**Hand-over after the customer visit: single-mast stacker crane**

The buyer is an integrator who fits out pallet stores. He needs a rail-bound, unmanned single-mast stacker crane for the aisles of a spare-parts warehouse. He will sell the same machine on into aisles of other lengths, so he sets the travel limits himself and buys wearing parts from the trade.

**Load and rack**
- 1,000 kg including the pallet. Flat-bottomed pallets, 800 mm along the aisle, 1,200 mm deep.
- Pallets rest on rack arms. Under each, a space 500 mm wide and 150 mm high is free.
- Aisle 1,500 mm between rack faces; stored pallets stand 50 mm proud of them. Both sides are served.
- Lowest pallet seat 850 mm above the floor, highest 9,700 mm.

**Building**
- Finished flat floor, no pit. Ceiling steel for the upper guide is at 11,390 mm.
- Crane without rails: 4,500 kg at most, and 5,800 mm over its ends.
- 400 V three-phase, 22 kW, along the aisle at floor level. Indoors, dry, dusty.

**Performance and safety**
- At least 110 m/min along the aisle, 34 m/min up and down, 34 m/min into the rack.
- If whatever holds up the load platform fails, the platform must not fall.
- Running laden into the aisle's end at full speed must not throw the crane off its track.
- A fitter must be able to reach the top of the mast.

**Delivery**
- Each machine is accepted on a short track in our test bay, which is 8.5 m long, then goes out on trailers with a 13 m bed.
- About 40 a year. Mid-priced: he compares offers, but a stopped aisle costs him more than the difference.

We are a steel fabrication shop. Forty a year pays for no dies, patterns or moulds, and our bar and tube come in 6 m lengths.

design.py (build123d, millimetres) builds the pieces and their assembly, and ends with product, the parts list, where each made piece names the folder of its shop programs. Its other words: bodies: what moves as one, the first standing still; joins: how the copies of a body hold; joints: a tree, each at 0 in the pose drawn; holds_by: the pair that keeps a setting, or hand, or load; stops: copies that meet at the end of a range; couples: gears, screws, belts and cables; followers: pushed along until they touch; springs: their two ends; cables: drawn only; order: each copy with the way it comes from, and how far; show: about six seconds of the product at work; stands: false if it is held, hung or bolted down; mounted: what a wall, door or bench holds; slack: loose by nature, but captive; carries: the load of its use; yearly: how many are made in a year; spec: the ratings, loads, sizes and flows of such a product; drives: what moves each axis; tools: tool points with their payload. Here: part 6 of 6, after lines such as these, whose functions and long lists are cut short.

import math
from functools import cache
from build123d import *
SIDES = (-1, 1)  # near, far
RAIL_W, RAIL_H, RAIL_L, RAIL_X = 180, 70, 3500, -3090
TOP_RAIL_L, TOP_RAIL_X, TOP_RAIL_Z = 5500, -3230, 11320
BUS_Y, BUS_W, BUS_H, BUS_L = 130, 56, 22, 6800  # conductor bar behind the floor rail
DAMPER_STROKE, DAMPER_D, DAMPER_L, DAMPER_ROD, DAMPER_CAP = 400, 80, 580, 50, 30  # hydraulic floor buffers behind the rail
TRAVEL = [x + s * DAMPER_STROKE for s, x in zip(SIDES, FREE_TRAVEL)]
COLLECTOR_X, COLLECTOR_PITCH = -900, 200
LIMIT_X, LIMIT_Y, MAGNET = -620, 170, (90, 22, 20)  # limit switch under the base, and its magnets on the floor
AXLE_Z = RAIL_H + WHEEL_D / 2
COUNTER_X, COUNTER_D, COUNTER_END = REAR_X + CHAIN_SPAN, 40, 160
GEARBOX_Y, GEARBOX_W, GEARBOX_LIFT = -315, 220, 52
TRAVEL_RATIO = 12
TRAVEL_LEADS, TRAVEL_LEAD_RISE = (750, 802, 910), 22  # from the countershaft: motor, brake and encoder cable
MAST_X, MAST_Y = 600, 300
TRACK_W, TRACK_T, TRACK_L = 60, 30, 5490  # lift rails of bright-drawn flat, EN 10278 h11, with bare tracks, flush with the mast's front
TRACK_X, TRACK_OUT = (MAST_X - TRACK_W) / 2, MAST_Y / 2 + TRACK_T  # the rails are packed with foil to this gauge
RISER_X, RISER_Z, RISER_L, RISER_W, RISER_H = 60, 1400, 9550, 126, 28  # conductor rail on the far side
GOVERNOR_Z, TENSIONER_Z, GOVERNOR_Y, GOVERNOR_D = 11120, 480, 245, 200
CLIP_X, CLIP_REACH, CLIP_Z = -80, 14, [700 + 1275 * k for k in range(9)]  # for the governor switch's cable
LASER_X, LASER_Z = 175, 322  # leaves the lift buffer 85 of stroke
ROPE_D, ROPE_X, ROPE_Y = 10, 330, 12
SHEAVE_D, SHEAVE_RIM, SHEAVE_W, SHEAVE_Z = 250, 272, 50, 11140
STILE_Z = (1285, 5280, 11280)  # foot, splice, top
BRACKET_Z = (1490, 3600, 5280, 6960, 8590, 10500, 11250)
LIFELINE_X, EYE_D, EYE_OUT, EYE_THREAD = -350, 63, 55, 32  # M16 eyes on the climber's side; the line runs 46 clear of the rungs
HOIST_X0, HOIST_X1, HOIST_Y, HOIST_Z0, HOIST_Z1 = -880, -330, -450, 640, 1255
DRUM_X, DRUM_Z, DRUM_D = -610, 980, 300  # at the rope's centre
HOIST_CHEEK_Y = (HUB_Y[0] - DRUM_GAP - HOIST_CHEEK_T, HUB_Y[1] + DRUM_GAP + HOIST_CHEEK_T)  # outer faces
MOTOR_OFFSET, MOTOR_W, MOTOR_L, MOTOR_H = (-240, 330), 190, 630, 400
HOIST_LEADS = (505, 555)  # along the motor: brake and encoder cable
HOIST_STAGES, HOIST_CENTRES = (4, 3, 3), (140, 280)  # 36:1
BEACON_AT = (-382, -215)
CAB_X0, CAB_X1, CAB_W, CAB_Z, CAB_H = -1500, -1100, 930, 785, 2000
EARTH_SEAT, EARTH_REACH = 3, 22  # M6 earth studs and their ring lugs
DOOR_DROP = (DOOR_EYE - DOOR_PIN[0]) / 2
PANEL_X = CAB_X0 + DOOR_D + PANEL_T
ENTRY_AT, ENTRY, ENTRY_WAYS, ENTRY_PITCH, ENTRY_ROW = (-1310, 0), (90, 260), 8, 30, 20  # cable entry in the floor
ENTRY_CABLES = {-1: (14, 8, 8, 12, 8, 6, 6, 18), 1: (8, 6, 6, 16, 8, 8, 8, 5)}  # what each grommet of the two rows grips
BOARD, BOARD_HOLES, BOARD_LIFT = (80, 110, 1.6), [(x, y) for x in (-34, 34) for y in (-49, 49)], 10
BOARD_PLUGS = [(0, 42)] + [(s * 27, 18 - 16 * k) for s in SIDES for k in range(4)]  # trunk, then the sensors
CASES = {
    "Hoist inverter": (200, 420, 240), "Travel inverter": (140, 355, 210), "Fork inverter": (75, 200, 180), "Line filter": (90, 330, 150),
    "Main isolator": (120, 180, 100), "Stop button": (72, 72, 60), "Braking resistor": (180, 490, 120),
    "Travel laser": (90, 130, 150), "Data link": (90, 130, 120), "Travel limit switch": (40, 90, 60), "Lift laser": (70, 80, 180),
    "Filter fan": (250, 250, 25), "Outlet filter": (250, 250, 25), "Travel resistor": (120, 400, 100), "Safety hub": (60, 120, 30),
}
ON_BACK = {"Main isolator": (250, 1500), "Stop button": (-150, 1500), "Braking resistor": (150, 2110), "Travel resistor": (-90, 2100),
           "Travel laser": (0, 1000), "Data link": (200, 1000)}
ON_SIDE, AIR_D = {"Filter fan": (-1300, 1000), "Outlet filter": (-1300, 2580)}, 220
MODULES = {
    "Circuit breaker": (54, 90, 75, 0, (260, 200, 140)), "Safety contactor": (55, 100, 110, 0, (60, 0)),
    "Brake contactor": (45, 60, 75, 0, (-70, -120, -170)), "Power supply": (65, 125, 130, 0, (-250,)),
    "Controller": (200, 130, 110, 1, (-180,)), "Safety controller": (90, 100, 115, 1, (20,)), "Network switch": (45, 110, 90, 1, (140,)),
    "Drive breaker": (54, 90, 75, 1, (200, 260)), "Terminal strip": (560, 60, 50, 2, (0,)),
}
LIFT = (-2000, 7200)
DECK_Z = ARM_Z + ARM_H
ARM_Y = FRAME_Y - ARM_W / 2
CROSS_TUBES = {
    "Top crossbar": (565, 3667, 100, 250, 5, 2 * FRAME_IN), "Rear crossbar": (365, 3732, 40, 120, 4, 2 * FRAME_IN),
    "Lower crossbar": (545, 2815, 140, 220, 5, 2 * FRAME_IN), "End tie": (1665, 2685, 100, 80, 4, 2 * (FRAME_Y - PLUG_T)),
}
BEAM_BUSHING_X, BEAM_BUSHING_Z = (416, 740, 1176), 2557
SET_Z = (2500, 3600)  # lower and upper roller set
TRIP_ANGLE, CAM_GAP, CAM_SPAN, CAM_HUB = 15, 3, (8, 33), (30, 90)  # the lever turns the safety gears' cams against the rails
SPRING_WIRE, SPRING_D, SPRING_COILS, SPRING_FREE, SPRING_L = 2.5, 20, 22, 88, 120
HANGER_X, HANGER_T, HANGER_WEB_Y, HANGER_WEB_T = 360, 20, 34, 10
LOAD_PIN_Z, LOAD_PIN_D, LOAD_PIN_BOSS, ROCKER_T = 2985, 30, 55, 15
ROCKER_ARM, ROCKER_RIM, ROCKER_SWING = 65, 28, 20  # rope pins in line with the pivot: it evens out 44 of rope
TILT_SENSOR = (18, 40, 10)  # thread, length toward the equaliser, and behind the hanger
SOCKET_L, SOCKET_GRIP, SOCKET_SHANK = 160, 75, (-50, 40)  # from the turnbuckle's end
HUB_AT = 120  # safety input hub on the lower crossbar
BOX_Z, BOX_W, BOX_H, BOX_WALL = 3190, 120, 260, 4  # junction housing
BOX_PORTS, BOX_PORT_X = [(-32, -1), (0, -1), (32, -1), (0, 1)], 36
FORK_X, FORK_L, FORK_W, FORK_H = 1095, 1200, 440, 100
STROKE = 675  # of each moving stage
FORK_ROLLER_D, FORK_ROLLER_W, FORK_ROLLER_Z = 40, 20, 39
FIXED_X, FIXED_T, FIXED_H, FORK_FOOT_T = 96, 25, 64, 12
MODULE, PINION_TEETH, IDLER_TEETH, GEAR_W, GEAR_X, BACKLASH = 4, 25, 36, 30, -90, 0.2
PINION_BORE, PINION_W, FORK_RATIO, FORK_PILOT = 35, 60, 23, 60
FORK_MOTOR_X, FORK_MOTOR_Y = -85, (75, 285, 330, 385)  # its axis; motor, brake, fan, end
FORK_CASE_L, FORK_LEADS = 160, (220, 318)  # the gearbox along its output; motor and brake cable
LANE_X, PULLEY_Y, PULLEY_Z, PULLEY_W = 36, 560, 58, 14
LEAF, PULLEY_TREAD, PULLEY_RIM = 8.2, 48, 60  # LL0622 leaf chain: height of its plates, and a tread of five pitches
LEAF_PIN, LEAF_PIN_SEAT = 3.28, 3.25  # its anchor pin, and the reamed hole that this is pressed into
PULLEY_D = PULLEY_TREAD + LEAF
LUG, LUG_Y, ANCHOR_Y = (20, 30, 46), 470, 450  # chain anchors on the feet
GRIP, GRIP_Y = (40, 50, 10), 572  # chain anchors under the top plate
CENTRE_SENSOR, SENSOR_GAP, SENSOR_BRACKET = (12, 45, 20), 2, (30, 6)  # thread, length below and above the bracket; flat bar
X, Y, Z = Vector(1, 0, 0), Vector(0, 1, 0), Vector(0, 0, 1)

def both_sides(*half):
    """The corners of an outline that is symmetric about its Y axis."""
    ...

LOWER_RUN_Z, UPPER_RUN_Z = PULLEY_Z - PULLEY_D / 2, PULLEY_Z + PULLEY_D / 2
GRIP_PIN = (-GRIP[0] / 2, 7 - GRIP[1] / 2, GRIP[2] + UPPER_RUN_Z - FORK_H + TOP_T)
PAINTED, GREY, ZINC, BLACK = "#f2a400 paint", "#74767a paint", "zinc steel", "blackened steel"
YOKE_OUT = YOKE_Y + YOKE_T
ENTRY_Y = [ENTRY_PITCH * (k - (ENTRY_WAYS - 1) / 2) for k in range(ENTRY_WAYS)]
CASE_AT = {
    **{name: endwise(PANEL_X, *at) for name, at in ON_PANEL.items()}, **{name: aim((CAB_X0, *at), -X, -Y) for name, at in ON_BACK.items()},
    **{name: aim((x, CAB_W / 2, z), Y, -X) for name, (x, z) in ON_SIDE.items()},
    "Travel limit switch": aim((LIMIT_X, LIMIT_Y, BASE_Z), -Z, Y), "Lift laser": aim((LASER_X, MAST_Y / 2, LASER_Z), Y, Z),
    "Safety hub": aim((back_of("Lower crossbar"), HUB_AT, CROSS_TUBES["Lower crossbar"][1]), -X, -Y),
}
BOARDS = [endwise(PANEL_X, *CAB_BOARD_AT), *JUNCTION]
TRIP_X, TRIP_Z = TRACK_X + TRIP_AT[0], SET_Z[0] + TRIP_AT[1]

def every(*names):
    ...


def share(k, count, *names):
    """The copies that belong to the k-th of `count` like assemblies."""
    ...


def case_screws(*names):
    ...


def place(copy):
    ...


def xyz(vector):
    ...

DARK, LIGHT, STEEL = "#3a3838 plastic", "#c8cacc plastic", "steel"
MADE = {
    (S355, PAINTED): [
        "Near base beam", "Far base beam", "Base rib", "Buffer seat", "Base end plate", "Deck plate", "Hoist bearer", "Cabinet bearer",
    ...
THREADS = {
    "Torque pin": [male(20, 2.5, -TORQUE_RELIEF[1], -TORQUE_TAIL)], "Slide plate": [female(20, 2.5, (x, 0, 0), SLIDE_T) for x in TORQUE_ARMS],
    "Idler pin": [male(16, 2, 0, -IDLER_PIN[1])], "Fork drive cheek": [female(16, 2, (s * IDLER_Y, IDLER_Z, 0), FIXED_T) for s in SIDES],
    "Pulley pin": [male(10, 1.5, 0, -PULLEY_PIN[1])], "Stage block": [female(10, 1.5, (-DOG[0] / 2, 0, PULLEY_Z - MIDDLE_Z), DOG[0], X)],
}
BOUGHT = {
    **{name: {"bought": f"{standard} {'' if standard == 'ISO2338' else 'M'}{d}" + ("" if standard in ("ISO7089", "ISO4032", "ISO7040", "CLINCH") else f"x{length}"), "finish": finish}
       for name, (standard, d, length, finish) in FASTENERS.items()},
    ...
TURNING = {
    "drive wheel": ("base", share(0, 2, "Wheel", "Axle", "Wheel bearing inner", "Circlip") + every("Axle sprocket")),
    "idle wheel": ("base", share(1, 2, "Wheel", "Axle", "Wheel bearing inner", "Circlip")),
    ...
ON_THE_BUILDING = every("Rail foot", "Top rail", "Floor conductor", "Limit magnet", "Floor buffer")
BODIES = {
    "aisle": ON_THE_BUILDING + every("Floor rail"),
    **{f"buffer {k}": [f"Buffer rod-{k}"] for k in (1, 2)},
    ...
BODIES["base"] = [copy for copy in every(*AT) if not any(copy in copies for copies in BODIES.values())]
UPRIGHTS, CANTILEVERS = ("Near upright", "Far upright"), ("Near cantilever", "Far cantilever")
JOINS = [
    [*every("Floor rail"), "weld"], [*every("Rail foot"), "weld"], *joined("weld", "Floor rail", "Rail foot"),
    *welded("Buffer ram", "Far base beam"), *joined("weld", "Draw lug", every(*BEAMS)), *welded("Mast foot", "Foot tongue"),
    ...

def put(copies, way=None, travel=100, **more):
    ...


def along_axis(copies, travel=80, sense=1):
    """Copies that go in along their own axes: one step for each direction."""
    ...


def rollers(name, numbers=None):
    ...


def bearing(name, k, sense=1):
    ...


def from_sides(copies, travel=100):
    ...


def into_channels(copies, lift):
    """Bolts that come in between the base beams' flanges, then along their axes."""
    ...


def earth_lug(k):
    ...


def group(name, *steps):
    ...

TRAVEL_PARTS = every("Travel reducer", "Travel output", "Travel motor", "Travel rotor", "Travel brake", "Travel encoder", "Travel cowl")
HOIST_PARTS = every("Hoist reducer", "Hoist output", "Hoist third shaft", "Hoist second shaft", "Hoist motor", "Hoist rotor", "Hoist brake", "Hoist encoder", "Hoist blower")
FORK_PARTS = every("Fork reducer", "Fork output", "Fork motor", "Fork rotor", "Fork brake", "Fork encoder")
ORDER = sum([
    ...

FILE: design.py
    *[group(f"door {k}", put(f"Cabinet door-{k}"), put(f"Earth stud-{k}", -X), earth_lug(k), put(f"Door gasket-{k}", -X), put(f"Door grip-{k}", X),
            put("Door strip", Y) if k == 1 else []) for k in (1, 2)],
    group("cabinet", put("Cabinet shell"), put("Earth stud-3", Y), put("Cabinet floor", -Z, 150), put("Cabinet roof", Z, 150),
          *[put(f"{name}-3", path=[[0, 300, 0], [400, 0, 0]]) for name in ("Earth lug", "Earth nut")],
          along_axis("Standoff", sense=-1), along_axis(every("Clinch nut", "Entry nut")), along_axis(every("Door pin", "Bonding screw")),
          along_axis(every("Grab handle", "Cable entry", *ON_BACK, *ON_SIDE)), along_axis(every("Entry screw") + case_screws(*ON_BACK, *ON_SIDE)),
          put("Handle screw", path=[[60, 0, 0], [0, 200, 300], [600, 0, 0]]), put("@panel", X, 500), along_axis("Plate screw")),

    group("base", put("Near base beam"), put(every("Base rib", "Buffer seat"), Y), put("Far base beam", Y), put("Base end plate-1", -X), put("Base end plate-2", X),
          put("Buffer ram", Y, 150), from_sides("Draw lug", 150), put("Deck plate", Z), put("Earth stud-4", -Y), put(every("Hoist bearer", "Cabinet bearer"), Z, 300),
          put("@wheel block 1", -X), put("@wheel block 2", X), *[into_channels(share(k, 2, "Housing bolt"), 65) for k in (0, 1)], along_axis("Lift buffer", 200),
          from_sides("Slide plate", 150), along_axis("Slide washer", 150), along_axis("Slide bolt", 150), into_channels(every("Draw screw"), 65),
          put("Drive sprocket", -Z, 300), put("@countershaft", -Y, 500), put("Sprocket screw", Z, 150),
          *[along_axis(share(k, 2, "Oval housing", "Oval insert"), 400) for k in (0, 1)], along_axis("Oval washer"), along_axis("Oval bolt"),
          put("Roller chain", in_place="threaded"),
          into_channels(every("Insert screw")[:2], 15), along_axis("Torque pin", 200),
          put("Gearbox key", X, 30), put(TRAVEL_PARTS, -Y, 300), along_axis("Shaft end washer"), along_axis("Shaft end screw"),
          put(every("Rail claw", "Floor collector"), -Z), along_axis(every("Claw screw", "Collector screw")),
          along_axis("Travel limit switch", 150), along_axis(case_screws("Travel limit switch")),
          earth_lug(4), put("@hoist frame", Z, 200), along_axis("Bed bolt"), along_axis("Hood stay"), along_axis("Stay screw"),
          put("@drum", Z, 500), put("@drum shaft", Y, 700), along_axis("Drum spacer", 250), put("Reducer key", X),
          along_axis(every("Drum bearing housing", "Drum bearing insert"), 350), along_axis("Bearing bolt"), put("Insert screw-3", X, 300),
          put(HOIST_PARTS, Y, 800), along_axis("Reducer bolt", 200),
          along_axis(every("Geared limit switch", "Limit switch shaft"), 300), along_axis("Switch screw"), put("@hood", -Y, 800), along_axis(every("Hood bolt", "Hood screw"))),
    group("near wall", put("Mast near wall"), put(share(0, 2, "Rail backing"), Y)),
    group("mast", put("Mast far wall"), put(share(1, 2, "Rail backing"), -Y), put("Mast rib", -Y), put("Mast brace", -Y, 300),
          put("Mast front wall", X), put("Mast rear wall", -X), put("@near wall", -Y),
          put("Mast ledge", Z), put("Mast foot", -Z), put("Foot tongue", -Z), along_axis("Foot dowel"),
          from_sides(share(0, 2, "Lift rail")), along_axis("Rail dowel"), put(share(1, 2, "Lift rail"), Z, TRACK_L + 100), along_axis("Rail screw")),
    *[group(f"bracket {k + 1}", put(f"Ladder bracket-{k + 1}"), put(f"Ladder collar-{k + 1}", -X)) for k in range(len(BRACKET_Z))],
    group("ladder", put("Lower stile"), put("@bracket 1", -Z, 400), put("@bracket 2", Z, 1800), put("@bracket 3", Z), put("Upper stile", Z),
          *[put(f"@bracket {k + 1}", Z, STILE_Z[2] - z + 100) for k, z in enumerate(BRACKET_Z) if z > STILE_Z[1]], along_axis("Rung", 250), along_axis("Stile cap")),
    *[group(f"sheave {k}", put(f"Sheave-{k}"), bearing("Sheave", k), along_axis(share(k - 1, 2, "Sheave spacer"))) for k in (1, 2)],
    group("head", put("Head plate"), put("Head cheek", -Z), put("Head catch", Z), put("Rope guard", -Z, 300), put("@sheave 1", -Z, 300), put("@sheave 2", -Z, 300),
          along_axis("Sheave pin", 250), put("Keeper plate", path=[[0, 0, 10], [0, 200, 0]]), along_axis("Keeper screw"), rollers("Top roller")),
    *[group(f"idler {k}", put(f"Idler gear-{k}"), bearing("Idler", 2 * k - 1, -1), along_axis([f"Idler shim-{k}"]), bearing("Idler", 2 * k),
            along_axis([f"Idler pin-{k}"]), along_axis([f"Idler spacer-{k}"], sense=-1)) for k in (1, 2)],
    *[group(f"pulley {k}", put(f"Chain pulley-{k}"), bearing("Pulley", k), along_axis([f"Pulley pin-{k}"]), along_axis([f"Pulley spacer-{k}"], sense=-1),
            put(f"Stage block-{3 - k}", -place(f"Pulley pin-{k}").z_dir)) for k in (1, 2)],
    *[group(f"grip {k}", put(f"Chain grip-{k}"), along_axis([f"Chain pin-{k}"])) for k in (1, 2)],
    *[group(f"anchor {k}", put(f"Chain anchor-{k}"), along_axis([f"Anchor nut-{k}"], sense=-1)) for k in (1, 2)],
    group("middle stage", put("Middle plate"), put(every("Middle rail", "Rack"), -Z), along_axis("Middle screw"), along_axis(["Flag screw-1"])),
    group("top stage", put("Fork top plate"), put("Fork top bar", -Z), along_axis("Top screw"), along_axis(["Flag screw-2"]), rollers("Fork roller", range(9, 17)),
          *[along_axis(share(1, 2, name)) for name in ("Guide pad", "Pad washer", "Pad screw")]),
    group("fixed stage", put("Fork drive cheek"), put("Fork foot", X), put("Chain lug", Z), put("Fork plain cheek", X), put("Sensor bracket", Z),
          rollers("Fork roller", range(1, 9)), *[along_axis(share(0, 2, name)) for name in ("Guide pad", "Pad washer", "Pad screw")], along_axis("Centre sensor"),
          put("@anchor 1", Y), put("@anchor 2", -Y), along_axis(every("Anchor nut")[2:]),
          put(FORK_PARTS, -X, 150), along_axis("Fork motor screw"), put("Pinion key", Z, 200), *[along_axis(name) for name in ("Pinion", "Pinion washer", "Pinion screw")]),
    group("safety gears", put("Trip shaft"), put(every("Near safety gear", "Near safety cam"), -Y), put(every("Far safety gear", "Far safety cam"), Y),
          put(["Trip screw-1", "Trip screw-2", "Trip screw-4"], X)),
    group("trip lever", put("Trip stub"), put("Trip lever", Y), put("Governor link", Y), along_axis("Link bolt"), along_axis(["Spring post-2"])),
    *[group(f"socket {k}", put(f"Wedge socket-{k}"), put(f"Socket nut-{k}", -Z)) for k in (1, 2)],
    group("equaliser", put("Equaliser"), put("Turnbuckle", Z), put("@socket 1", Z), put("@socket 2", Z), along_axis("Clevis pin"), along_axis("Pin circlip", 40, -1)),
    group("junction", put("Junction housing"), along_axis("Load sensor"), along_axis("Load sensor nut", 200), along_axis("Cable gland"),
          *[put(nut, path=[xyz(place(nut).z_dir * 12), [-100, 0, 0]]) for nut in every("Gland nut")]),
    group("carriage", put("Lower crossbar"), put("Near upright", -Y), put("Far upright", Y), put("Top crossbar", Z, 300), put(every(*CANTILEVERS), -Z),
          put(every("Cantilever cap")[::2], -X), put(every("Cantilever cap")[1::2], X), put("End tie", Z), from_sides("Tie cap"), put("Guard stay", Z), put("Guard post", X),
          put(every("Lower roller arm", "Upper roller arm", "Hanger web"), -X, 300), put(every("Side roller block", "Side roller strut"), -X, 300),
          put("Hanger", -X, 300), put("Striker plate", -Z), along_axis("Load pin spacer"),
          put("Rear crossbar", Z, 200), put("Frame cap", Z), from_sides("Fish plate"), put("Earth stud-5", Y),
          from_sides("Fish pad"), put("Root gusset", X), put("Cap lug", Z), put("Tie tab", -Z),
          *[along_axis(name) for name in ("Transport boss", "Transport washer", "Transport bolt", "Photo sensor", "Rocker dowel")],
          put("Tilt sensor", path=[[60, 0, 0], [0, 0, 60], [400, 0, 0]]), along_axis("Safety hub", 400), along_axis(case_screws("Safety hub"), 400),
          earth_lug(5), put("@equaliser", -X, 300), along_axis("Load pin"), along_axis("Load pin nut"), along_axis("Cable bushing", 40),
          *[along_axis(share(1, 2, name)) for name in ("Board spacer", "Sensor board", "Board screw")], put("@junction", X, 300),
          along_axis("Junction washer"), along_axis("Junction screw"),
          *[put([stud, tyre], path=[xyz(place(stud).z_dir * 110), [-400, 0, 0]]) for stud, tyre in zip(every("Main roller stud"), every("Main roller ring"))],
          *[along_axis([washer], 45) for washer in every("Roller washer")], along_axis("Roller nut"),
          put(every("Side roller nut")[:2], -Z), put(every("Side roller nut")[2:], Z, 150), rollers("Side roller"), put("@safety gears", -X, 400), along_axis("Safety gear bolt"),
          put("@trip lever", path=[[0, 100, 0], [-400, 0, 0]]), put("Trip screw-3", path=[[80, 0, 0], [0, 0, -400]]),
          along_axis(["Spring post-1"]), put("Trip spring", -X, 300), put("Reflector", Y), along_axis(share(0, 2, "Arm screw")),
          put("@fixed stage", Z, 400), along_axis("Fork bolt"), put("@middle stage", -Y, 1300),
          *[put(f"@idler {k}", path=[[70, 0, 0], [0, 0, -400]]) for k in (1, 2)], put(every("Stage block")[2:], -Z, 400), put("@pulley 1", Y), put("@pulley 2", -Y),
          along_axis("Block screw"), put("@top stage", -Y, 1300), put("@grip 1", -Y), put("@grip 2", Y), along_axis("Grip screw"),
          put("End guard", X), along_axis(every("Guard bolt", "Guard screw"))),
    put("Rail foot-1"), put("Rail foot-2", Z), put("Floor rail-1", Z), put("Floor rail-2", Z), put(every("Floor conductor", "Limit magnet"), Z), put("@base", Z, 300),
    put("Claw hook", -Y, 200), along_axis("Hook bolt", 150), *[put(share(k, 2, "Floor buffer", "Buffer rod"), Y, 200) for k in (0, 1)],
    put("@cabinet", Z, 900), along_axis("Cabinet bolt"),
    *[put(f"@door {k + 1}", path=[[0, 0, DOOR_DROP], [35, 0, 0], [0, 600 * s, 0]]) for k, s in enumerate(SIDES)], along_axis("Door screw", 40),
    put("@mast", Z, 2600), put("Foot shim", path=[[750, 0, 0], [0, 0, 200]]), along_axis("Foot bolt", 150),
    put("Mast conductor", Y), along_axis("Riser screw"), along_axis("Cable clip"), along_axis("Clip screw"),
    put("@carriage", Z, 9200), put("@head", Z, 400), along_axis("Head screw"),
    put(every("Top stop", "Lift laser"), Y), put(every("Governor", "Governor sheave"), Y), put(every("Tensioner", "Tensioner sheave"), Y),
    along_axis(every("Stop bolt", "Governor bolt") + case_screws("Lift laser")), put("Mast collector", Y), along_axis(share(1, 2, "Arm screw")),
    put("@ladder", path=[[-14, 0, 0], [0, -600, 0]]), along_axis("Bracket bolt", 40), along_axis("Lifeline eye"), along_axis("Lifeline nut"), put("Top rail", Z),
], [])

def cable(d, *corners, finish="black rubber", r=None, shift=(0, 0, 0)):
    """Straight runs between the corners, joined by bends of radius r. A body's name among the corners holds for those that follow."""
    body, path = "base", []
    for corner in corners:
        if isinstance(corner, str):
            body = corner
        else:
            path.append((body, Vector(corner) + shift))
    ways = [(b - a).normalized() for (_, a), (_, b) in zip(path, path[1:])]
    through, r = [(*path[0], ways[0])], r or 3.5 * d
    for (body, corner), before, after in zip(path[1:], ways, ways[1:]):
        angle = before.get_angle(after)
        if angle < 3:
            through.append((body, corner, after))
            continue
        axis, steps = Axis((0, 0, 0), before.cross(after)), math.ceil(angle / 46)
        centre = corner - before * r * math.tan(math.radians(angle / 2)) + axis.direction.cross(before) * r
        for way in [before.rotate(axis, angle * k / steps) for k in range(steps + 1)]:
            point = centre - axis.direction.cross(way) * r
            if (point - through[-1][1]).dot(way) > 1:
                through.append((body, point, way))
    return {"d": d, "finish": finish, "through": [[body, xyz(point), xyz(way)] for body, point, way in [*through, (*path[-1], ways[-1])]]}


OVER_THE_HEAD = both_sides((ROPE_X, SHEAVE_Z - 100), (ROPE_X, SHEAVE_Z + SHEAVE_D / 2))
GOVERNOR_LOOP = [(s * GOVERNOR_D / 2, GOVERNOR_Y, z) for s, z in ((1, TRIP_Z + 26), (1, GOVERNOR_Z + GOVERNOR_D / 2), (-1, GOVERNOR_Z + GOVERNOR_D / 2),
                                                                  (-1, TENSIONER_Z - GOVERNOR_D / 2), (1, TENSIONER_Z - GOVERNOR_D / 2), (1, TRIP_Z - 26))]
ROPES = [
    *[cable(ROPE_D, f"rope end {k}", place(f"Wedge socket-{k}").origin + Z * (SOCKET_L - SOCKET_GRIP),
            "carriage", (ROPE_X, s * ROCKER_ARM, SET_Z[1]), "base", *[(x, s * ROPE_Y, z) for x, z in OVER_THE_HEAD],
            "drum", place(f"Rope wraps-{k}").origin + X * DRUM_D / 2, finish=STEEL, r=SHEAVE_D / 2) for k, s in enumerate(SIDES, 1)],
    cable(6, "carriage", GOVERNOR_LOOP[0], "base", *GOVERNOR_LOOP[1:-1], "carriage", GOVERNOR_LOOP[-1], finish=STEEL, r=GOVERNOR_D / 2),
    cable(8, *[place(eye).origin - Y * EYE_OUT - Z * s * EYE_D / 2 for s, eye in zip(SIDES, every("Lifeline eye"))], finish=STEEL),
    *[cable(LEAF, "carriage", (s * LANE_X, s * (ANCHOR_Y - 18), LOWER_RUN_Z), "fork middle", *[(s * LANE_X, -s * (PULLEY_Y + PULLEY_D / 2), z) for z in (LOWER_RUN_Z, UPPER_RUN_Z)],
            "fork top", (s * LANE_X, s * (GRIP_Y + GRIP_PIN[1] - LEAF_PIN / 2), UPPER_RUN_Z), finish=BLACK, r=PULLEY_D / 2, shift=(FORK_X, 0, DECK_Z)) for s in SIDES],
]

# Wiring on the mounting plate
TOP, BOTTOM, FAN = 1, -1, CASE_AT["Filter fan"].position


def terminal(copy, face, along=0):
    """Y, Z and face of a terminal on a unit's top or bottom."""
    at, height = place(copy).origin, {**CASES, **MODULES}[copy.rpartition("-")[0]][1]
    return at.Y + along, at.Z + face * height / 2, face


def strip(y):
    return terminal("Terminal strip-1", TOP, y)


def wire(d, depth, start, end, rise=50, gutter=None):
    """Runs so far in front of the plate, and passes other rows in a gutter. It ends at a terminal, or at a point on the board or the back wall."""
    y, z, face = start
    on_face = not isinstance(end, Vector)
    y1, z1 = end[:2] if on_face else (end.Y, end.Z)
    level = z + face * rise
    turns = [] if y == y1 else [(y, level), (y1, level)]
    if gutter is not None:
        turns = [(y, level), (gutter, level), *([(gutter, z1 + end[2] * rise), (y1, z1 + end[2] * rise)] if on_face else [(gutter, z1)])]
    elif level == z1:
        turns = turns[:1]
    return cable(d, *[(PANEL_X + depth, *at) for at in [(y, z), *turns, (y1, z1)]], *([] if on_face else [end]))


def back_wall(name, dz=0):
    return CASE_AT[name].position + Z * dz


def plug(board, k):
    return (BOARDS[board] * Pos(*BOARD_PLUGS[k], BOARD_LIFT + BOARD[2])).position


PANEL_WIRES = [
    # Mains, through isolator and filter to the breakers
    wire(9, 29, strip(250), back_wall("Main isolator", -4.6)), wire(9, 29, terminal("Line filter-1", BOTTOM, 25), back_wall("Main isolator", 4.6), gutter=360),
    wire(10, 28, terminal("Line filter-1", BOTTOM, -10), terminal("Circuit breaker-1", TOP, -10)),
    wire(6, 28, terminal("Line filter-1", BOTTOM, -38), terminal("Circuit breaker-2", TOP, 22)),
    # Drives, behind both safety contactors
    wire(10, 37, terminal("Circuit breaker-1", BOTTOM), terminal("Safety contactor-1", BOTTOM, 15), 60),
    wire(10, 20, terminal("Safety contactor-1", TOP, 15), terminal("Safety contactor-2", TOP), 45),
    wire(10, 56, terminal("Safety contactor-2", BOTTOM, -20), terminal("Hoist inverter-1", BOTTOM, 85), 40, -205),
    wire(10, 12, terminal("Safety contactor-2", BOTTOM, 15), terminal("Drive breaker-1", TOP, -18), 130),
    wire(10, 42, terminal("Drive breaker-1", TOP, -8), terminal("Drive breaker-2", TOP, 12), 45),
    wire(8, 44, terminal("Drive breaker-1", BOTTOM), terminal("Travel inverter-1", BOTTOM), 85, 345),
    wire(6, 36, terminal("Drive breaker-2", BOTTOM, 15), terminal("Fork inverter-1", BOTTOM, -20), 105, 335),
    wire(10, 23, terminal("Hoist inverter-1", BOTTOM, -80), strip(-260), gutter=-380),
    wire(8, 14, terminal("Travel inverter-1", BOTTOM, 55), strip(200), 35, 390), wire(6, 21, terminal("Fork inverter-1", TOP, 25), strip(170), 130, 410),
    wire(8, 90, terminal("Hoist inverter-1", BOTTOM, 30), back_wall("Braking resistor"), 60),
    wire(6, 110, terminal("Travel inverter-1", BOTTOM, -30), back_wall("Travel resistor"), 50),
    # Brakes and blower, behind both safety contactors too
    wire(6, 26, terminal("Safety contactor-2", BOTTOM, 5), terminal("Circuit breaker-3", BOTTOM, -15), 35),
    wire(6, 9, terminal("Circuit breaker-3", TOP, -15), terminal("Brake contactor-1", TOP, 12), 35),
    *[wire(6, 30 + 10 * k, terminal(f"Brake contactor-{k + 1}", TOP), terminal(f"Brake contactor-{k + 2}", TOP), 30) for k in (0, 1)],
    *[wire(6, 12 + 8 * k, terminal(f"Brake contactor-{k + 1}", BOTTOM), strip(y), 130) for k, y in enumerate((-70, -55, -40))],
    wire(6, 6, terminal("Circuit breaker-3", TOP, 15), strip(220), 30, 308),
    # 24 V
    wire(5, 47, terminal("Circuit breaker-2", BOTTOM), terminal("Power supply-1", BOTTOM, 22), 90),
    wire(5, 45, terminal("Power supply-1", BOTTOM, -10), terminal("Controller-1", TOP, -80)),
    wire(5, 55, terminal("Power supply-1", BOTTOM), terminal("Safety controller-1", TOP, -35), 170),
    wire(5, 45, terminal("Power supply-1", BOTTOM, 10), terminal("Network switch-1", TOP, -10), 150),
    wire(5, 35, terminal("Power supply-1", BOTTOM, -22), plug(0, 0) - Y * 14, gutter=-320),
    cable(4, *[(PANEL_X + 20, 272, z) for z in (terminal("Terminal strip-1", BOTTOM)[1], FAN.Z)], (FAN.X, 272, FAN.Z), FAN),
    # Stop circuit: coils and mirror contacts of all five contactors, and safe torque off of all three inverters
    wire(5, 50, terminal("Safety controller-1", BOTTOM, -30), back_wall("Stop button"), 100),
    wire(4, 70, terminal("Safety controller-1", TOP, 25), terminal("Safety contactor-1", BOTTOM, -15)),
    wire(4, 70, terminal("Safety controller-1", TOP, -20), terminal("Safety contactor-2", BOTTOM)),
    *[wire(4, 37, terminal("Safety controller-1", TOP, -25 - 8 * k), terminal(f"Brake contactor-{k + 1}", BOTTOM, -15), 50 - 10 * k) for k in range(3)],
    wire(5, 77, terminal("Safety controller-1", TOP, -40), terminal("Hoist inverter-1", BOTTOM, 60), 35, -205),
    wire(5, 76, terminal("Safety controller-1", TOP, 32), terminal("Travel inverter-1", BOTTOM, 40), 70, 100),
    wire(5, 76, terminal("Safety controller-1", TOP, 40), terminal("Fork inverter-1", BOTTOM, 30), 50, 107),
    wire(6, 20, terminal("Safety controller-1", BOTTOM, 20), strip(40)),
    wire(5, 40, terminal("Safety controller-1", BOTTOM, 35), terminal("Network switch-1", BOTTOM, -12), 35),
    # Signals and network
    wire(6, 35, terminal("Controller-1", BOTTOM, -10), plug(0, 0) + Y * 10),
    *[wire(4, 30, strip(plug(0, k).Y), plug(0, k)) for k in (4, 8)],
    wire(6, 14, terminal("Hoist inverter-1", TOP, -80), strip(-130), 80, -410), wire(6, 32, terminal("Travel inverter-1", TOP, -55), strip(-100), 130, -430),
    wire(5, 58, terminal("Network switch-1", BOTTOM, -12), terminal("Controller-1", BOTTOM, 70)),
    wire(5, 58, terminal("Network switch-1", TOP, 10), terminal("Fork inverter-1", BOTTOM, 20), 95, 325),
    wire(5, 120, terminal("Fork inverter-1", TOP), terminal("Travel inverter-1", TOP, 30), 110),
    wire(5, 120, terminal("Travel inverter-1", TOP, -30), terminal("Hoist inverter-1", TOP, 50), 65),
    wire(5, 58, terminal("Network switch-1", BOTTOM), back_wall("Travel laser"), 200), wire(5, 58, terminal("Network switch-1", BOTTOM, 12), back_wall("Data link"), 200),
]


def field(row, way, level, x, *corners):
    """From the terminal strip through a grommet of the cable entry, down to its level, and along between the deck plates as far as x."""
    gland_x, y = ENTRY_AT[0] + ENTRY_ROW * row, ENTRY_Y[way]
    strip_y, strip_z, _ = terminal("Terminal strip-1", BOTTOM, 2.2 * y + 16 * row)
    return cable(ENTRY_CABLES[row][way], (PANEL_X + 22, strip_y, strip_z), (PANEL_X + 22, strip_y, strip_z - 150),
                 (gland_x, y, CAB_Z + 70), (gland_x, y, level), (x, y, level), *corners)


MOTOR_X, MOTOR_Z, MOTOR_Y = DRUM_X + MOTOR_OFFSET[0], DRUM_Z + MOTOR_OFFSET[1], HOIST_CHEEK_Y[1]
TRAVEL_LEAD_Z, MAST_FAR = AXLE_Z + GEARBOX_LIFT + TRAVEL_LEAD_RISE, MAST_Y / 2


def hoist_lead(way, level, x, rise, along, reach):
    """Up behind the hoist, along its motor, and in from the side."""
    y, z = MOTOR_Y - along, MOTOR_Z + rise
    return field(1, way, level, x, (x, ENTRY_Y[way], z), (x, y, z), (MOTOR_X - reach, y, z))


def travel_lead(way, along, reach):
    return field(-1, way, TRAVEL_LEAD_Z, COUNTER_X + along, (COUNTER_X + along, GEARBOX_Y + reach, TRAVEL_LEAD_Z))


def mast_lead(way, level, x, *corners):
    """Round the mast's foot and up its far side."""
    y = corners[-1][1]
    return field(-1, way, level, -360, (-360, y, level), (x, y, level), (x, y, corners[0][2]), *corners)


# Cables on the base and the mast
FIELD_CABLES = [
    field(-1, 7, 420, COLLECTOR_X, (COLLECTOR_X, 250, 420), (COLLECTOR_X, 250, 62), (COLLECTOR_X, BUS_Y + BUS_W / 2, 62)),
    hoist_lead(3, 650, -1040, 200, 110, MOTOR_W / 2 - 4), hoist_lead(4, 650, -985, 120, 480, MOTOR_W / 2),
    hoist_lead(5, 650, -972, 0, HOIST_LEADS[0], 85), hoist_lead(6, 650, -1000, 0, HOIST_LEADS[1], 29),
    travel_lead(0, TRAVEL_LEADS[0], GEARBOX_W / 2 - 6), travel_lead(1, TRAVEL_LEADS[1], 79.5), travel_lead(2, TRAVEL_LEADS[2], 19),
    field(1, 0, 540, -570, (-570, ENTRY_Y[0], 605), (-570, -320, 605), (-570, -320, DRUM_Z - 55)),
    field(1, 1, 540, -470, (-470, ENTRY_Y[1], 605), (-470, -320, 605), (-470, -320, 950), (*BEACON_AT, 1120), (*BEACON_AT, HOIST_Z1 - 14)),
    field(-1, 6, 295, -700, (-700, 215, 295), (LIMIT_X, 220, 70), (LIMIT_X, LIMIT_Y + CASES["Travel limit switch"][0] / 2, 70)),
    field(1, 2, 345, -400, (-400, 200, 345), (LASER_X - CASES["Lift laser"][1] / 2, 200, 345)),
    mast_lead(3, 400, -160, (RISER_X + 15, MAST_FAR + 15, RISER_Z - 110), (RISER_X + 15, MAST_FAR + 15, RISER_Z)),
    mast_lead(4, 425, -185, (RISER_X - 15, MAST_FAR + 15, RISER_Z - 80), (RISER_X - 15, MAST_FAR + 15, RISER_Z)),
    mast_lead(5, 450, -210, *[(CLIP_X + CLIP_REACH, MAST_FAR + 5, z) for z in (CLIP_Z[0] - 80, GOVERNOR_Z - 125)], (-50, MAST_FAR + 5, GOVERNOR_Z - 109)),
]

# Cables on the carriage
PORT_X, BEAM_Z, CROSSBAR = HANGER_X + HANGER_T + BOX_PORT_X, BEAM_BUSHING_Z, CROSS_TUBES["Lower crossbar"]
FORK_AXIS_X = FORK_X - FIXED_X - FIXED_T + FORK_MOTOR_X
TO_HOUSING = [(RISER_X, 202, 3450), (PORT_X, 202, 3450), (PORT_X, 0, 3450)]
THROUGH_HOUSING = [(PORT_X, 0, BOX_Z + 105), (PORT_X + 20, 32, BOX_Z + 30), (PORT_X + 20, 32, BOX_Z - 45), (PORT_X, 32, BOX_Z - 105)]
THROUGH_CANTILEVER = [(PORT_X, 32, 2980), (PORT_X, 300, 2980), (PORT_X, 300, BEAM_Z), (PORT_X, ARM_Y, BEAM_Z), (BEAM_BUSHING_X[1], ARM_Y, BEAM_Z)]
MOTOR_LAY, BRAKE_LAY, ENCODER_LAY, TRUNK_LAY = Vector(-3, -3, -3), Vector(5, 5, -3), Vector(5, -1, 5), Vector(-3, 6, 6)  # side by side in the grommets


def from_collector(lay, *corners):
    path = [lay + at for at in [*TO_HOUSING, *corners]]
    return [(path[0].X, path[0].Y, SET_Z[1] - 50), *path]


def to_fork_motor(lay, y, reach):
    path = [lay + at for at in THROUGH_CANTILEVER]
    return [*path, (path[-1].X, y, path[-1].Z), (FORK_AXIS_X - reach, y, path[-1].Z)]


def sensor_lead(k, dx, y, *corners):
    """From plug k of the carriage's board, out through the bottom of the junction housing at y."""
    at = plug(1, k)
    return cable(4, "carriage", at, (PORT_X + dx, at.Y, at.Z), (PORT_X + dx, at.Y, BOX_Z - 60), (PORT_X + dx, y, BOX_Z - 105), (PORT_X + dx, y, Vector(corners[0]).Z), *corners)


def photo_lead(k, copy, du, dv):
    """Through the lower crossbar and up inside an upright."""
    sensor = place(copy)
    tail, x, z = sensor.origin - sensor.z_dir * 30, CROSSBAR[0] + du, CROSSBAR[1] + du
    knee = tail - sensor.z_dir * 20
    return sensor_lead(k, -du, dv - 32, (PORT_X - du, dv, 2950), (PORT_X - du, dv, z), (x, dv, z), (x, knee.Y, z), (knee.X, knee.Y, z + 150), knee, tail)


def hub_port(face, along):
    _, h, depth = CASES["Safety hub"]
    return CASE_AT["Safety hub"].position + (-depth / 2, along, face * h / 2)


def centre_lead(copy, s):
    """From the safety hub over the roller arm, through the far cantilever, and up to the sensor's tail; s lays the two side by side."""
    port, tail, lay = hub_port(BOTTOM, 15 * s), place(copy).origin - Z * CENTRE_SENSOR[1], 2.2 * s
    x0, x1, y, z = PORT_X - 4 + lay, BEAM_BUSHING_X[2] - lay, ARM_Y + 18 - lay, BEAM_Z + 5
    over_arm = [(port.Y, port.Z - 30 + lay), (170 - lay, port.Z - 30 + lay), (170 - lay, 2950 + lay), (345 + lay, 2950 + lay), (345 + lay, 2750)]
    across_fork = [(x1, tail.Y, z), (x1, tail.Y, tail.Z)] if s > 0 else [(x1, tail.Y, z), (tail.X, tail.Y, z), tail]
    return cable(4, "carriage", port, *[(port.X, *at) for at in over_arm], (x0, 345 + lay, 2650), (x0, 345 + lay, z), (x0, y, z), (x1, y, z), *across_fork)


LOAD_SENSOR_TAIL, TILT_TAIL = place("Load sensor-1").origin - X * 35, place("Tilt sensor-1").origin + X * TILT_SENSOR[2]
CARRIAGE_CABLES = [
    cable(10, "carriage", *from_collector(MOTOR_LAY, *THROUGH_HOUSING), *to_fork_motor(MOTOR_LAY, FORK_LEADS[0], 105)),
    cable(6, "carriage", *from_collector(BRAKE_LAY, *THROUGH_HOUSING), *to_fork_motor(BRAKE_LAY, FORK_LEADS[1], 55)),
    cable(4, "carriage", plug(1, 8), ENCODER_LAY + (PORT_X, 32, plug(1, 8).Z - ENCODER_LAY.Z), *to_fork_motor(ENCODER_LAY, 0, FORK_CASE_L + FORK_MOTOR_X + 45)),
    cable(5, "carriage", *from_collector(TRUNK_LAY, (PORT_X, 0, plug(1, 0).Z - TRUNK_LAY.Z)), plug(1, 0) + Y * TRUNK_LAY.Y),
    cable(4, "carriage", plug(1, 5), plug(1, 5) + X * 20, LOAD_SENSOR_TAIL - X * 70, LOAD_SENSOR_TAIL),
    *[photo_lead(k + 1, copy, du, dv) for k, (copy, (du, dv)) in enumerate(zip(every("Photo sensor"), ((-6, -3), (-2, 3), (2, -3), (6, 3))))],
    sensor_lead(6, 0, 0, (HANGER_X + HANGER_T + 16, 0, LOAD_PIN_Z)),
    sensor_lead(7, -5, 5, *[hub_port(TOP, y) + Z * dz for y, dz in ((5 - HUB_AT, 135), (15, 135), (15, 0))]),
    cable(4, "carriage", TILT_TAIL, TILT_TAIL + X * 15, TILT_TAIL + (15, HUB_AT - 15, 0), hub_port(TOP, -15) + Z * 50, hub_port(TOP, -15)),
    *[centre_lead(copy, s) for copy, s in zip(every("Centre sensor"), (1, -1))],
]


def earth_wire(k, *corners, body="base"):
    """Green and yellow, from the lug on earth stud k."""
    lug = place(f"Earth lug-{k}")
    return cable(5, body, *[lug.from_local_coords((EARTH_REACH + run, 0, 3)) for run in (0, 50)], *corners, finish="#8fb830 plastic")


def earth_terminal(y, face):
    _, z, _ = terminal("Terminal strip-1", face)
    return (PANEL_X + 31, y, z + 48 * face), (PANEL_X + 31, y, z)


# The doors' wires hang in a loop, so that a door can be set aside
EARTH_WIRES = [
    *[earth_wire(k + 1, (-1160, s * 300, 900), (-1265, s * 300, 900), (-1330, s * 300, 1228), *earth_terminal(s * 235, TOP)) for k, s in enumerate(SIDES)],
    earth_wire(3, *earth_terminal(-274, BOTTOM)),
    earth_wire(4, (ENTRY_AT[0] + ENTRY_ROW, ENTRY_Y[7], 600), (ENTRY_AT[0] + ENTRY_ROW, ENTRY_Y[7], CAB_Z + 70), *earth_terminal(250, BOTTOM)),
    earth_wire(5, *[(RISER_X + 45, YOKE_OUT - 6, SET_Z[1] - dz) for dz in (102, 50)], body="carriage"),
]

# Supply rails
#   400 V, 3 phases and earth, 50 A: floor conductor, collector, 4G10 cable, terminal strip, isolator, line filter, breakers 1 and 2.
#   400 V, 40 A for drives and brakes: breaker 1, then both safety contactors in series. Behind them are the hoist inverter,
#     the travel inverter with a 20 A breaker, the fork inverter with one of 6 A, and breaker 3.
#   400 V, 6 A for brakes and blower: breaker 3, then one contactor for each spring-applied brake. The safety controller works these
#     at the controller's request, and reads their mirror contacts.
#   24 V, 10 A: breaker 2 and the power supply; each sensor board has a 2 A fuse of its own.
# A safety stop opens all five contactors and each inverter's safe torque off: three contacts in series cut each brake, and it closes.
# Loads: driver or input, and cable
#   Hoist motor, 29 A, 44 A peak: hoist inverter, 4G6 screened. Brake: contactor 1, 3G1.5. Blower: breaker 3, 4G1.5. Encoder: hoist inverter, 4 pairs.
#   Travel motor, 11 A, 13 A peak: travel inverter, 4G2.5 screened. Brake: contactor 2, 3G1.5. Encoder: travel inverter, 4 pairs.
#   Fork motor, 2.6 A, 4 A peak: fork inverter, mast conductor poles 1 to 4, 4G1.5. Brake: contactor 3, poles 5 and 6, 2 x 0.75.
#   Fork encoder, load pin, load and optical sensors, safety hub: the carriage's sensor board, with 24 V and data on poles 7 and 8, to the controller.
#   Tilt sensor and both centre sensors: safety hub, and by safe telegrams to the safety controller. Each must see metal: a tilted equaliser
#     stops the hoist, and travel and full lift wait for both fork stages to be home.
#   Stop button, governor switch, travel and geared limit switch: safety controller. Beacon and lift laser: the cabinet's sensor board.
#   Travel laser and data link: network switch. From laser and travel encoder, the safety controller holds the speed under the brake's curve
#     to each buffer, which begins 4.4 m ahead of it at full speed. Their targets stand at the aisle's end, beyond these rails.
#   Filter fan: 24 V at the terminal strip. Braking resistor: the hoist inverter's chopper. Travel resistor: the travel inverter's, 11 kJ a stop.
# Earth: the floor conductor's fourth pole to the terminal strip and mounting plate; from there a wire and a stud each for cabinet, doors and base,
#   which carries the bolted mast. Motors are earthed by their fourth core, the carriage by pole 4 of the mast conductor.
CABLES = ROPES + PANEL_WIRES + FIELD_CABLES + CARRIAGE_CABLES + EARTH_WIRES


def per_mm(d):
    """Degrees that a wheel turns for each millimetre at its rim."""
    return 360 / (math.pi * d)


def rolling(joint, slide, wheel, track):
    return {"follows": joint, "drive": slide, "between": [wheel, track], "friction": True}


def geared(joint, drive, ratio, a, b, **more):
    return {"follows": joint, "drive": drive, "ratio": ratio, "between": [a, b], **more}


PAYLOAD = 1000  # on a flat-bottomed system pallet, which lies on the fork's whole width and tips only at 2.4 m/s2

product = {
    "name": "Single-mast stacker crane",
    "yearly": 40,
    "pieces": {
        **{name: {"folder": name.lower().replace(" ", "_"), "material": material, "finish": finish, **({"threads": THREADS[name]} if name in THREADS else {})}
           for (material, finish), names in MADE.items() for name in names},
        **BOUGHT,
    },
    "bodies": BODIES,
    "joins": JOINS,
    "joints": [
        # The crane stands on its floor rail and hooks under its head; the top rail stands 8 above the mast, and carries none of its weight.
        {"name": "travel", "type": "slide", "on": "aisle", "moves": "base", "at": [0, 0, RAIL_H], "axis": [1, 0, 0], "range": TRAVEL},
        *[{"name": f"buffer {k}", "type": "slide", "on": "aisle", "moves": f"buffer {k}", "at": xyz(place(f"Buffer rod-{k}").origin),
           "axis": xyz(-place(f"Buffer rod-{k}").z_dir), "range": [0, DAMPER_STROKE]} for k in (1, 2)],
        {"name": "lift", "type": "slide", "on": "base", "moves": "carriage", "at": [TRACK_X, 0, sum(SET_Z) / 2], "axis": [0, 0, 1], "range": LIFT},
        {"name": "fork", "type": "slide", "on": "carriage", "moves": "fork middle", "at": [FORK_X, 0, DECK_Z + FORK_ROLLER_Z], "axis": [0, 1, 0], "range": [-STROKE, STROKE]},
        {"name": "fork top", "type": "slide", "on": "fork middle", "moves": "fork top", "at": [FORK_X, 0, DECK_Z + FORK_ROLLER_Z], "axis": [0, 1, 0], "range": [-STROKE, STROKE]},
        {"name": "equaliser", "type": "hinge", "on": "carriage", "moves": "equaliser", "at": [ROPE_X, 0, LOAD_PIN_Z], "axis": [1, 0, 0],
         "range": [-ROCKER_SWING, ROCKER_SWING], "holds_by": "load"},
        *[{"name": f"rope end {k}", "type": "hinge", "on": "equaliser", "moves": f"rope end {k}", "at": xyz(place(f"Turnbuckle-{k}").origin), "axis": [1, 0, 0],
           "slack": True, "holds_by": "load"} for k in (1, 2)],  # free on their pins; the ropes keep them upright
        {"name": "trip", "type": "hinge", "on": "carriage", "moves": "trip", "at": [TRIP_X, 0, TRIP_Z], "axis": [0, 1, 0], "range": [0, TRIP_ANGLE]},
        *[{"name": name, "type": "hinge", "on": carrier, "moves": name, "at": xyz(place(copies[0]).origin), "axis": xyz(place(copies[0]).z_dir)}
          for name, (carrier, copies) in TURNING.items()],
    ],
    "stops": [
        # A floor buffer takes the laden crane's 11.2 kJ at full speed with 31 kN; at 70 % of it, with 15 kN, no wheel lifts.
        *[{"joint": "travel", "at": x, "between": ["Buffer ram-1", f"Buffer rod-{k + 1}"]} for k, x in enumerate(TRAVEL)],
        *[{"joint": f"buffer {k}", "at": x, "between": [f"Buffer rod-{k}", f"Floor buffer-{k}"]} for k in (1, 2) for x in (0, DAMPER_STROKE)],
        {"joint": "lift", "at": LIFT[0], "between": ["Striker plate-1", "Lift buffer-1"]},
        {"joint": "lift", "at": LIFT[1], "between": ["Main roller ring-6", "Top stop-1"]},
        *[{"joint": "equaliser", "at": s * ROCKER_SWING, "between": ["Equaliser-1", "Rocker dowel-1"]} for s in SIDES],
        {"joint": "trip", "at": 0, "between": ["Far safety cam-1", "Far safety gear-1"]},
        {"joint": "trip", "at": TRIP_ANGLE, "between": ["Far safety cam-1", "Lift rail-2"]},
        {"joint": "fork", "at": -STROKE, "between": ["Stage block-4", "Chain lug-1"]},
        {"joint": "fork", "at": STROKE, "between": ["Stage block-3", "Chain lug-2"]},
    ],
    "followers": [{"joint": f"buffer {k}", "between": [f"Buffer rod-{k}", "Buffer ram-1"], "toward": -1} for k in (1, 2)],
    "springs": [{"copy": "Trip spring-1", "from": ["carriage", xyz(place("Trip spring-1").origin)], "to": ["trip", xyz(place("Trip spring-1").origin + Z * SPRING_L)]}],

    "couples": [
        # The crane's weight presses the drive wheel on its rail with 24 kN or more.
        rolling("drive wheel", "travel", "Wheel-1", "Floor rail-1"), rolling("idle wheel", "travel", "Wheel-2", "Floor rail-2"),
        {"follows": "countershaft", "drive": "drive wheel", "between": ["Drive sprocket-1", "Axle sprocket-1"], "belt": "Roller chain-1"},
        geared("travel rotor", "countershaft", TRAVEL_RATIO, "Travel rotor-1", "Travel output-1", unit=True),
        {"follows": "drum", "drive": "lift", "ratio": per_mm(DRUM_D), "cable": True},
        geared("hoist third shaft", "drum", -HOIST_STAGES[0], "Hoist third shaft-1", "Hoist output-1", unit=True),
        geared("hoist second shaft", "hoist third shaft", -HOIST_STAGES[1], "Hoist second shaft-1", "Hoist third shaft-1", unit=True),
        geared("hoist rotor", "hoist second shaft", HOIST_STAGES[2], "Hoist rotor-1", "Hoist second shaft-1", unit=True),
        geared("idler 1", "fork", -per_mm(MODULE * IDLER_TEETH), "Idler gear-1", "Rack-1"),
        geared("pinion", "idler 1", -IDLER_TEETH / PINION_TEETH, "Pinion-1", "Idler gear-1"),
        geared("idler 2", "pinion", -PINION_TEETH / IDLER_TEETH, "Idler gear-2", "Pinion-1"),
        geared("fork rotor", "pinion", FORK_RATIO, "Fork rotor-1", "Fork output-1", unit=True),
        {"follows": "fork top", "drive": "fork", "ratio": 1, "cable": True},  # by two opposed leaf chains
        *[rolling(f"main roller {k + 1}", "lift", tyre, f"Lift rail-{k % 2 + 1}") for k, tyre in list(enumerate(every("Main roller ring")))[2:6]],
    ],
    # Rated forces: the motor's torque times ratio and efficiency, over the radius of wheel, drum or pinion.
    # Laden and speeding up, travel asks 2.0 kN, lift 17.8 kN and the fork 2.3 kN. The hoist brake holds 2.9 times the load, and more with the gears' friction.
    # The travel inverter's torque limit and the brake are set to 2.7 kN or less, which the laden drive wheel passes to an oily rail.
    # The fork's torque limiter slips at 3 kN, which spares the chain pulleys' bearings in a jam.
    "drives": [
        {"joint": "travel", "by": ["Travel motor-1", "Travel rotor-1"], "rated": 2400, "peak": 2700, "speed": 2120, "brake": True},
        {"joint": "lift", "by": ["Hoist motor-1", "Hoist rotor-1"], "rated": 21700, "peak": 32000, "speed": 637, "brake": True},
        {"joint": "fork", "by": ["Fork motor-1", "Fork rotor-1"], "rated": 3000, "peak": 3000, "speed": 323, "brake": True},
    ],
    "tools": [{"on": "Fork top plate-1", "at": [FORK_X, 0, DECK_Z + FORK_H], "payload_kg": PAYLOAD}],
    "cables": CABLES,
    "order": ORDER,
    "show": [
        {"move": {"travel": 550, "lift": 5000}, "seconds": 1.8}, {"move": {"fork": -STROKE}, "seconds": 0.8}, {"move": {"lift": 5120}, "seconds": 0.3},
        {"move": {"fork": 0}, "seconds": 0.8}, {"move": {"travel": -700, "lift": -1500}, "seconds": 2}, {"move": {"fork": STROKE}, "seconds": 0.8},
        {"move": {"lift": -1620}, "seconds": 0.3}, {"move": {"fork": 0}, "seconds": 0.8}, {"move": {"travel": 0, "lift": 0}, "seconds": 1},
    ],
    "carries": [{"on": ["Fork top plate-1"], "newtons": round(PAYLOAD * 9.81)}],
    "stands": False,
    "mounted": ON_THE_BUILDING,  # by the building's anchors, which aren't drawn
    "spec": {"grams": 4840000, "volts": 400, "watts": 22000, "size": [2 * RAIL_L, FORK_L, TOP_RAIL_Z + RAIL_H]},
}
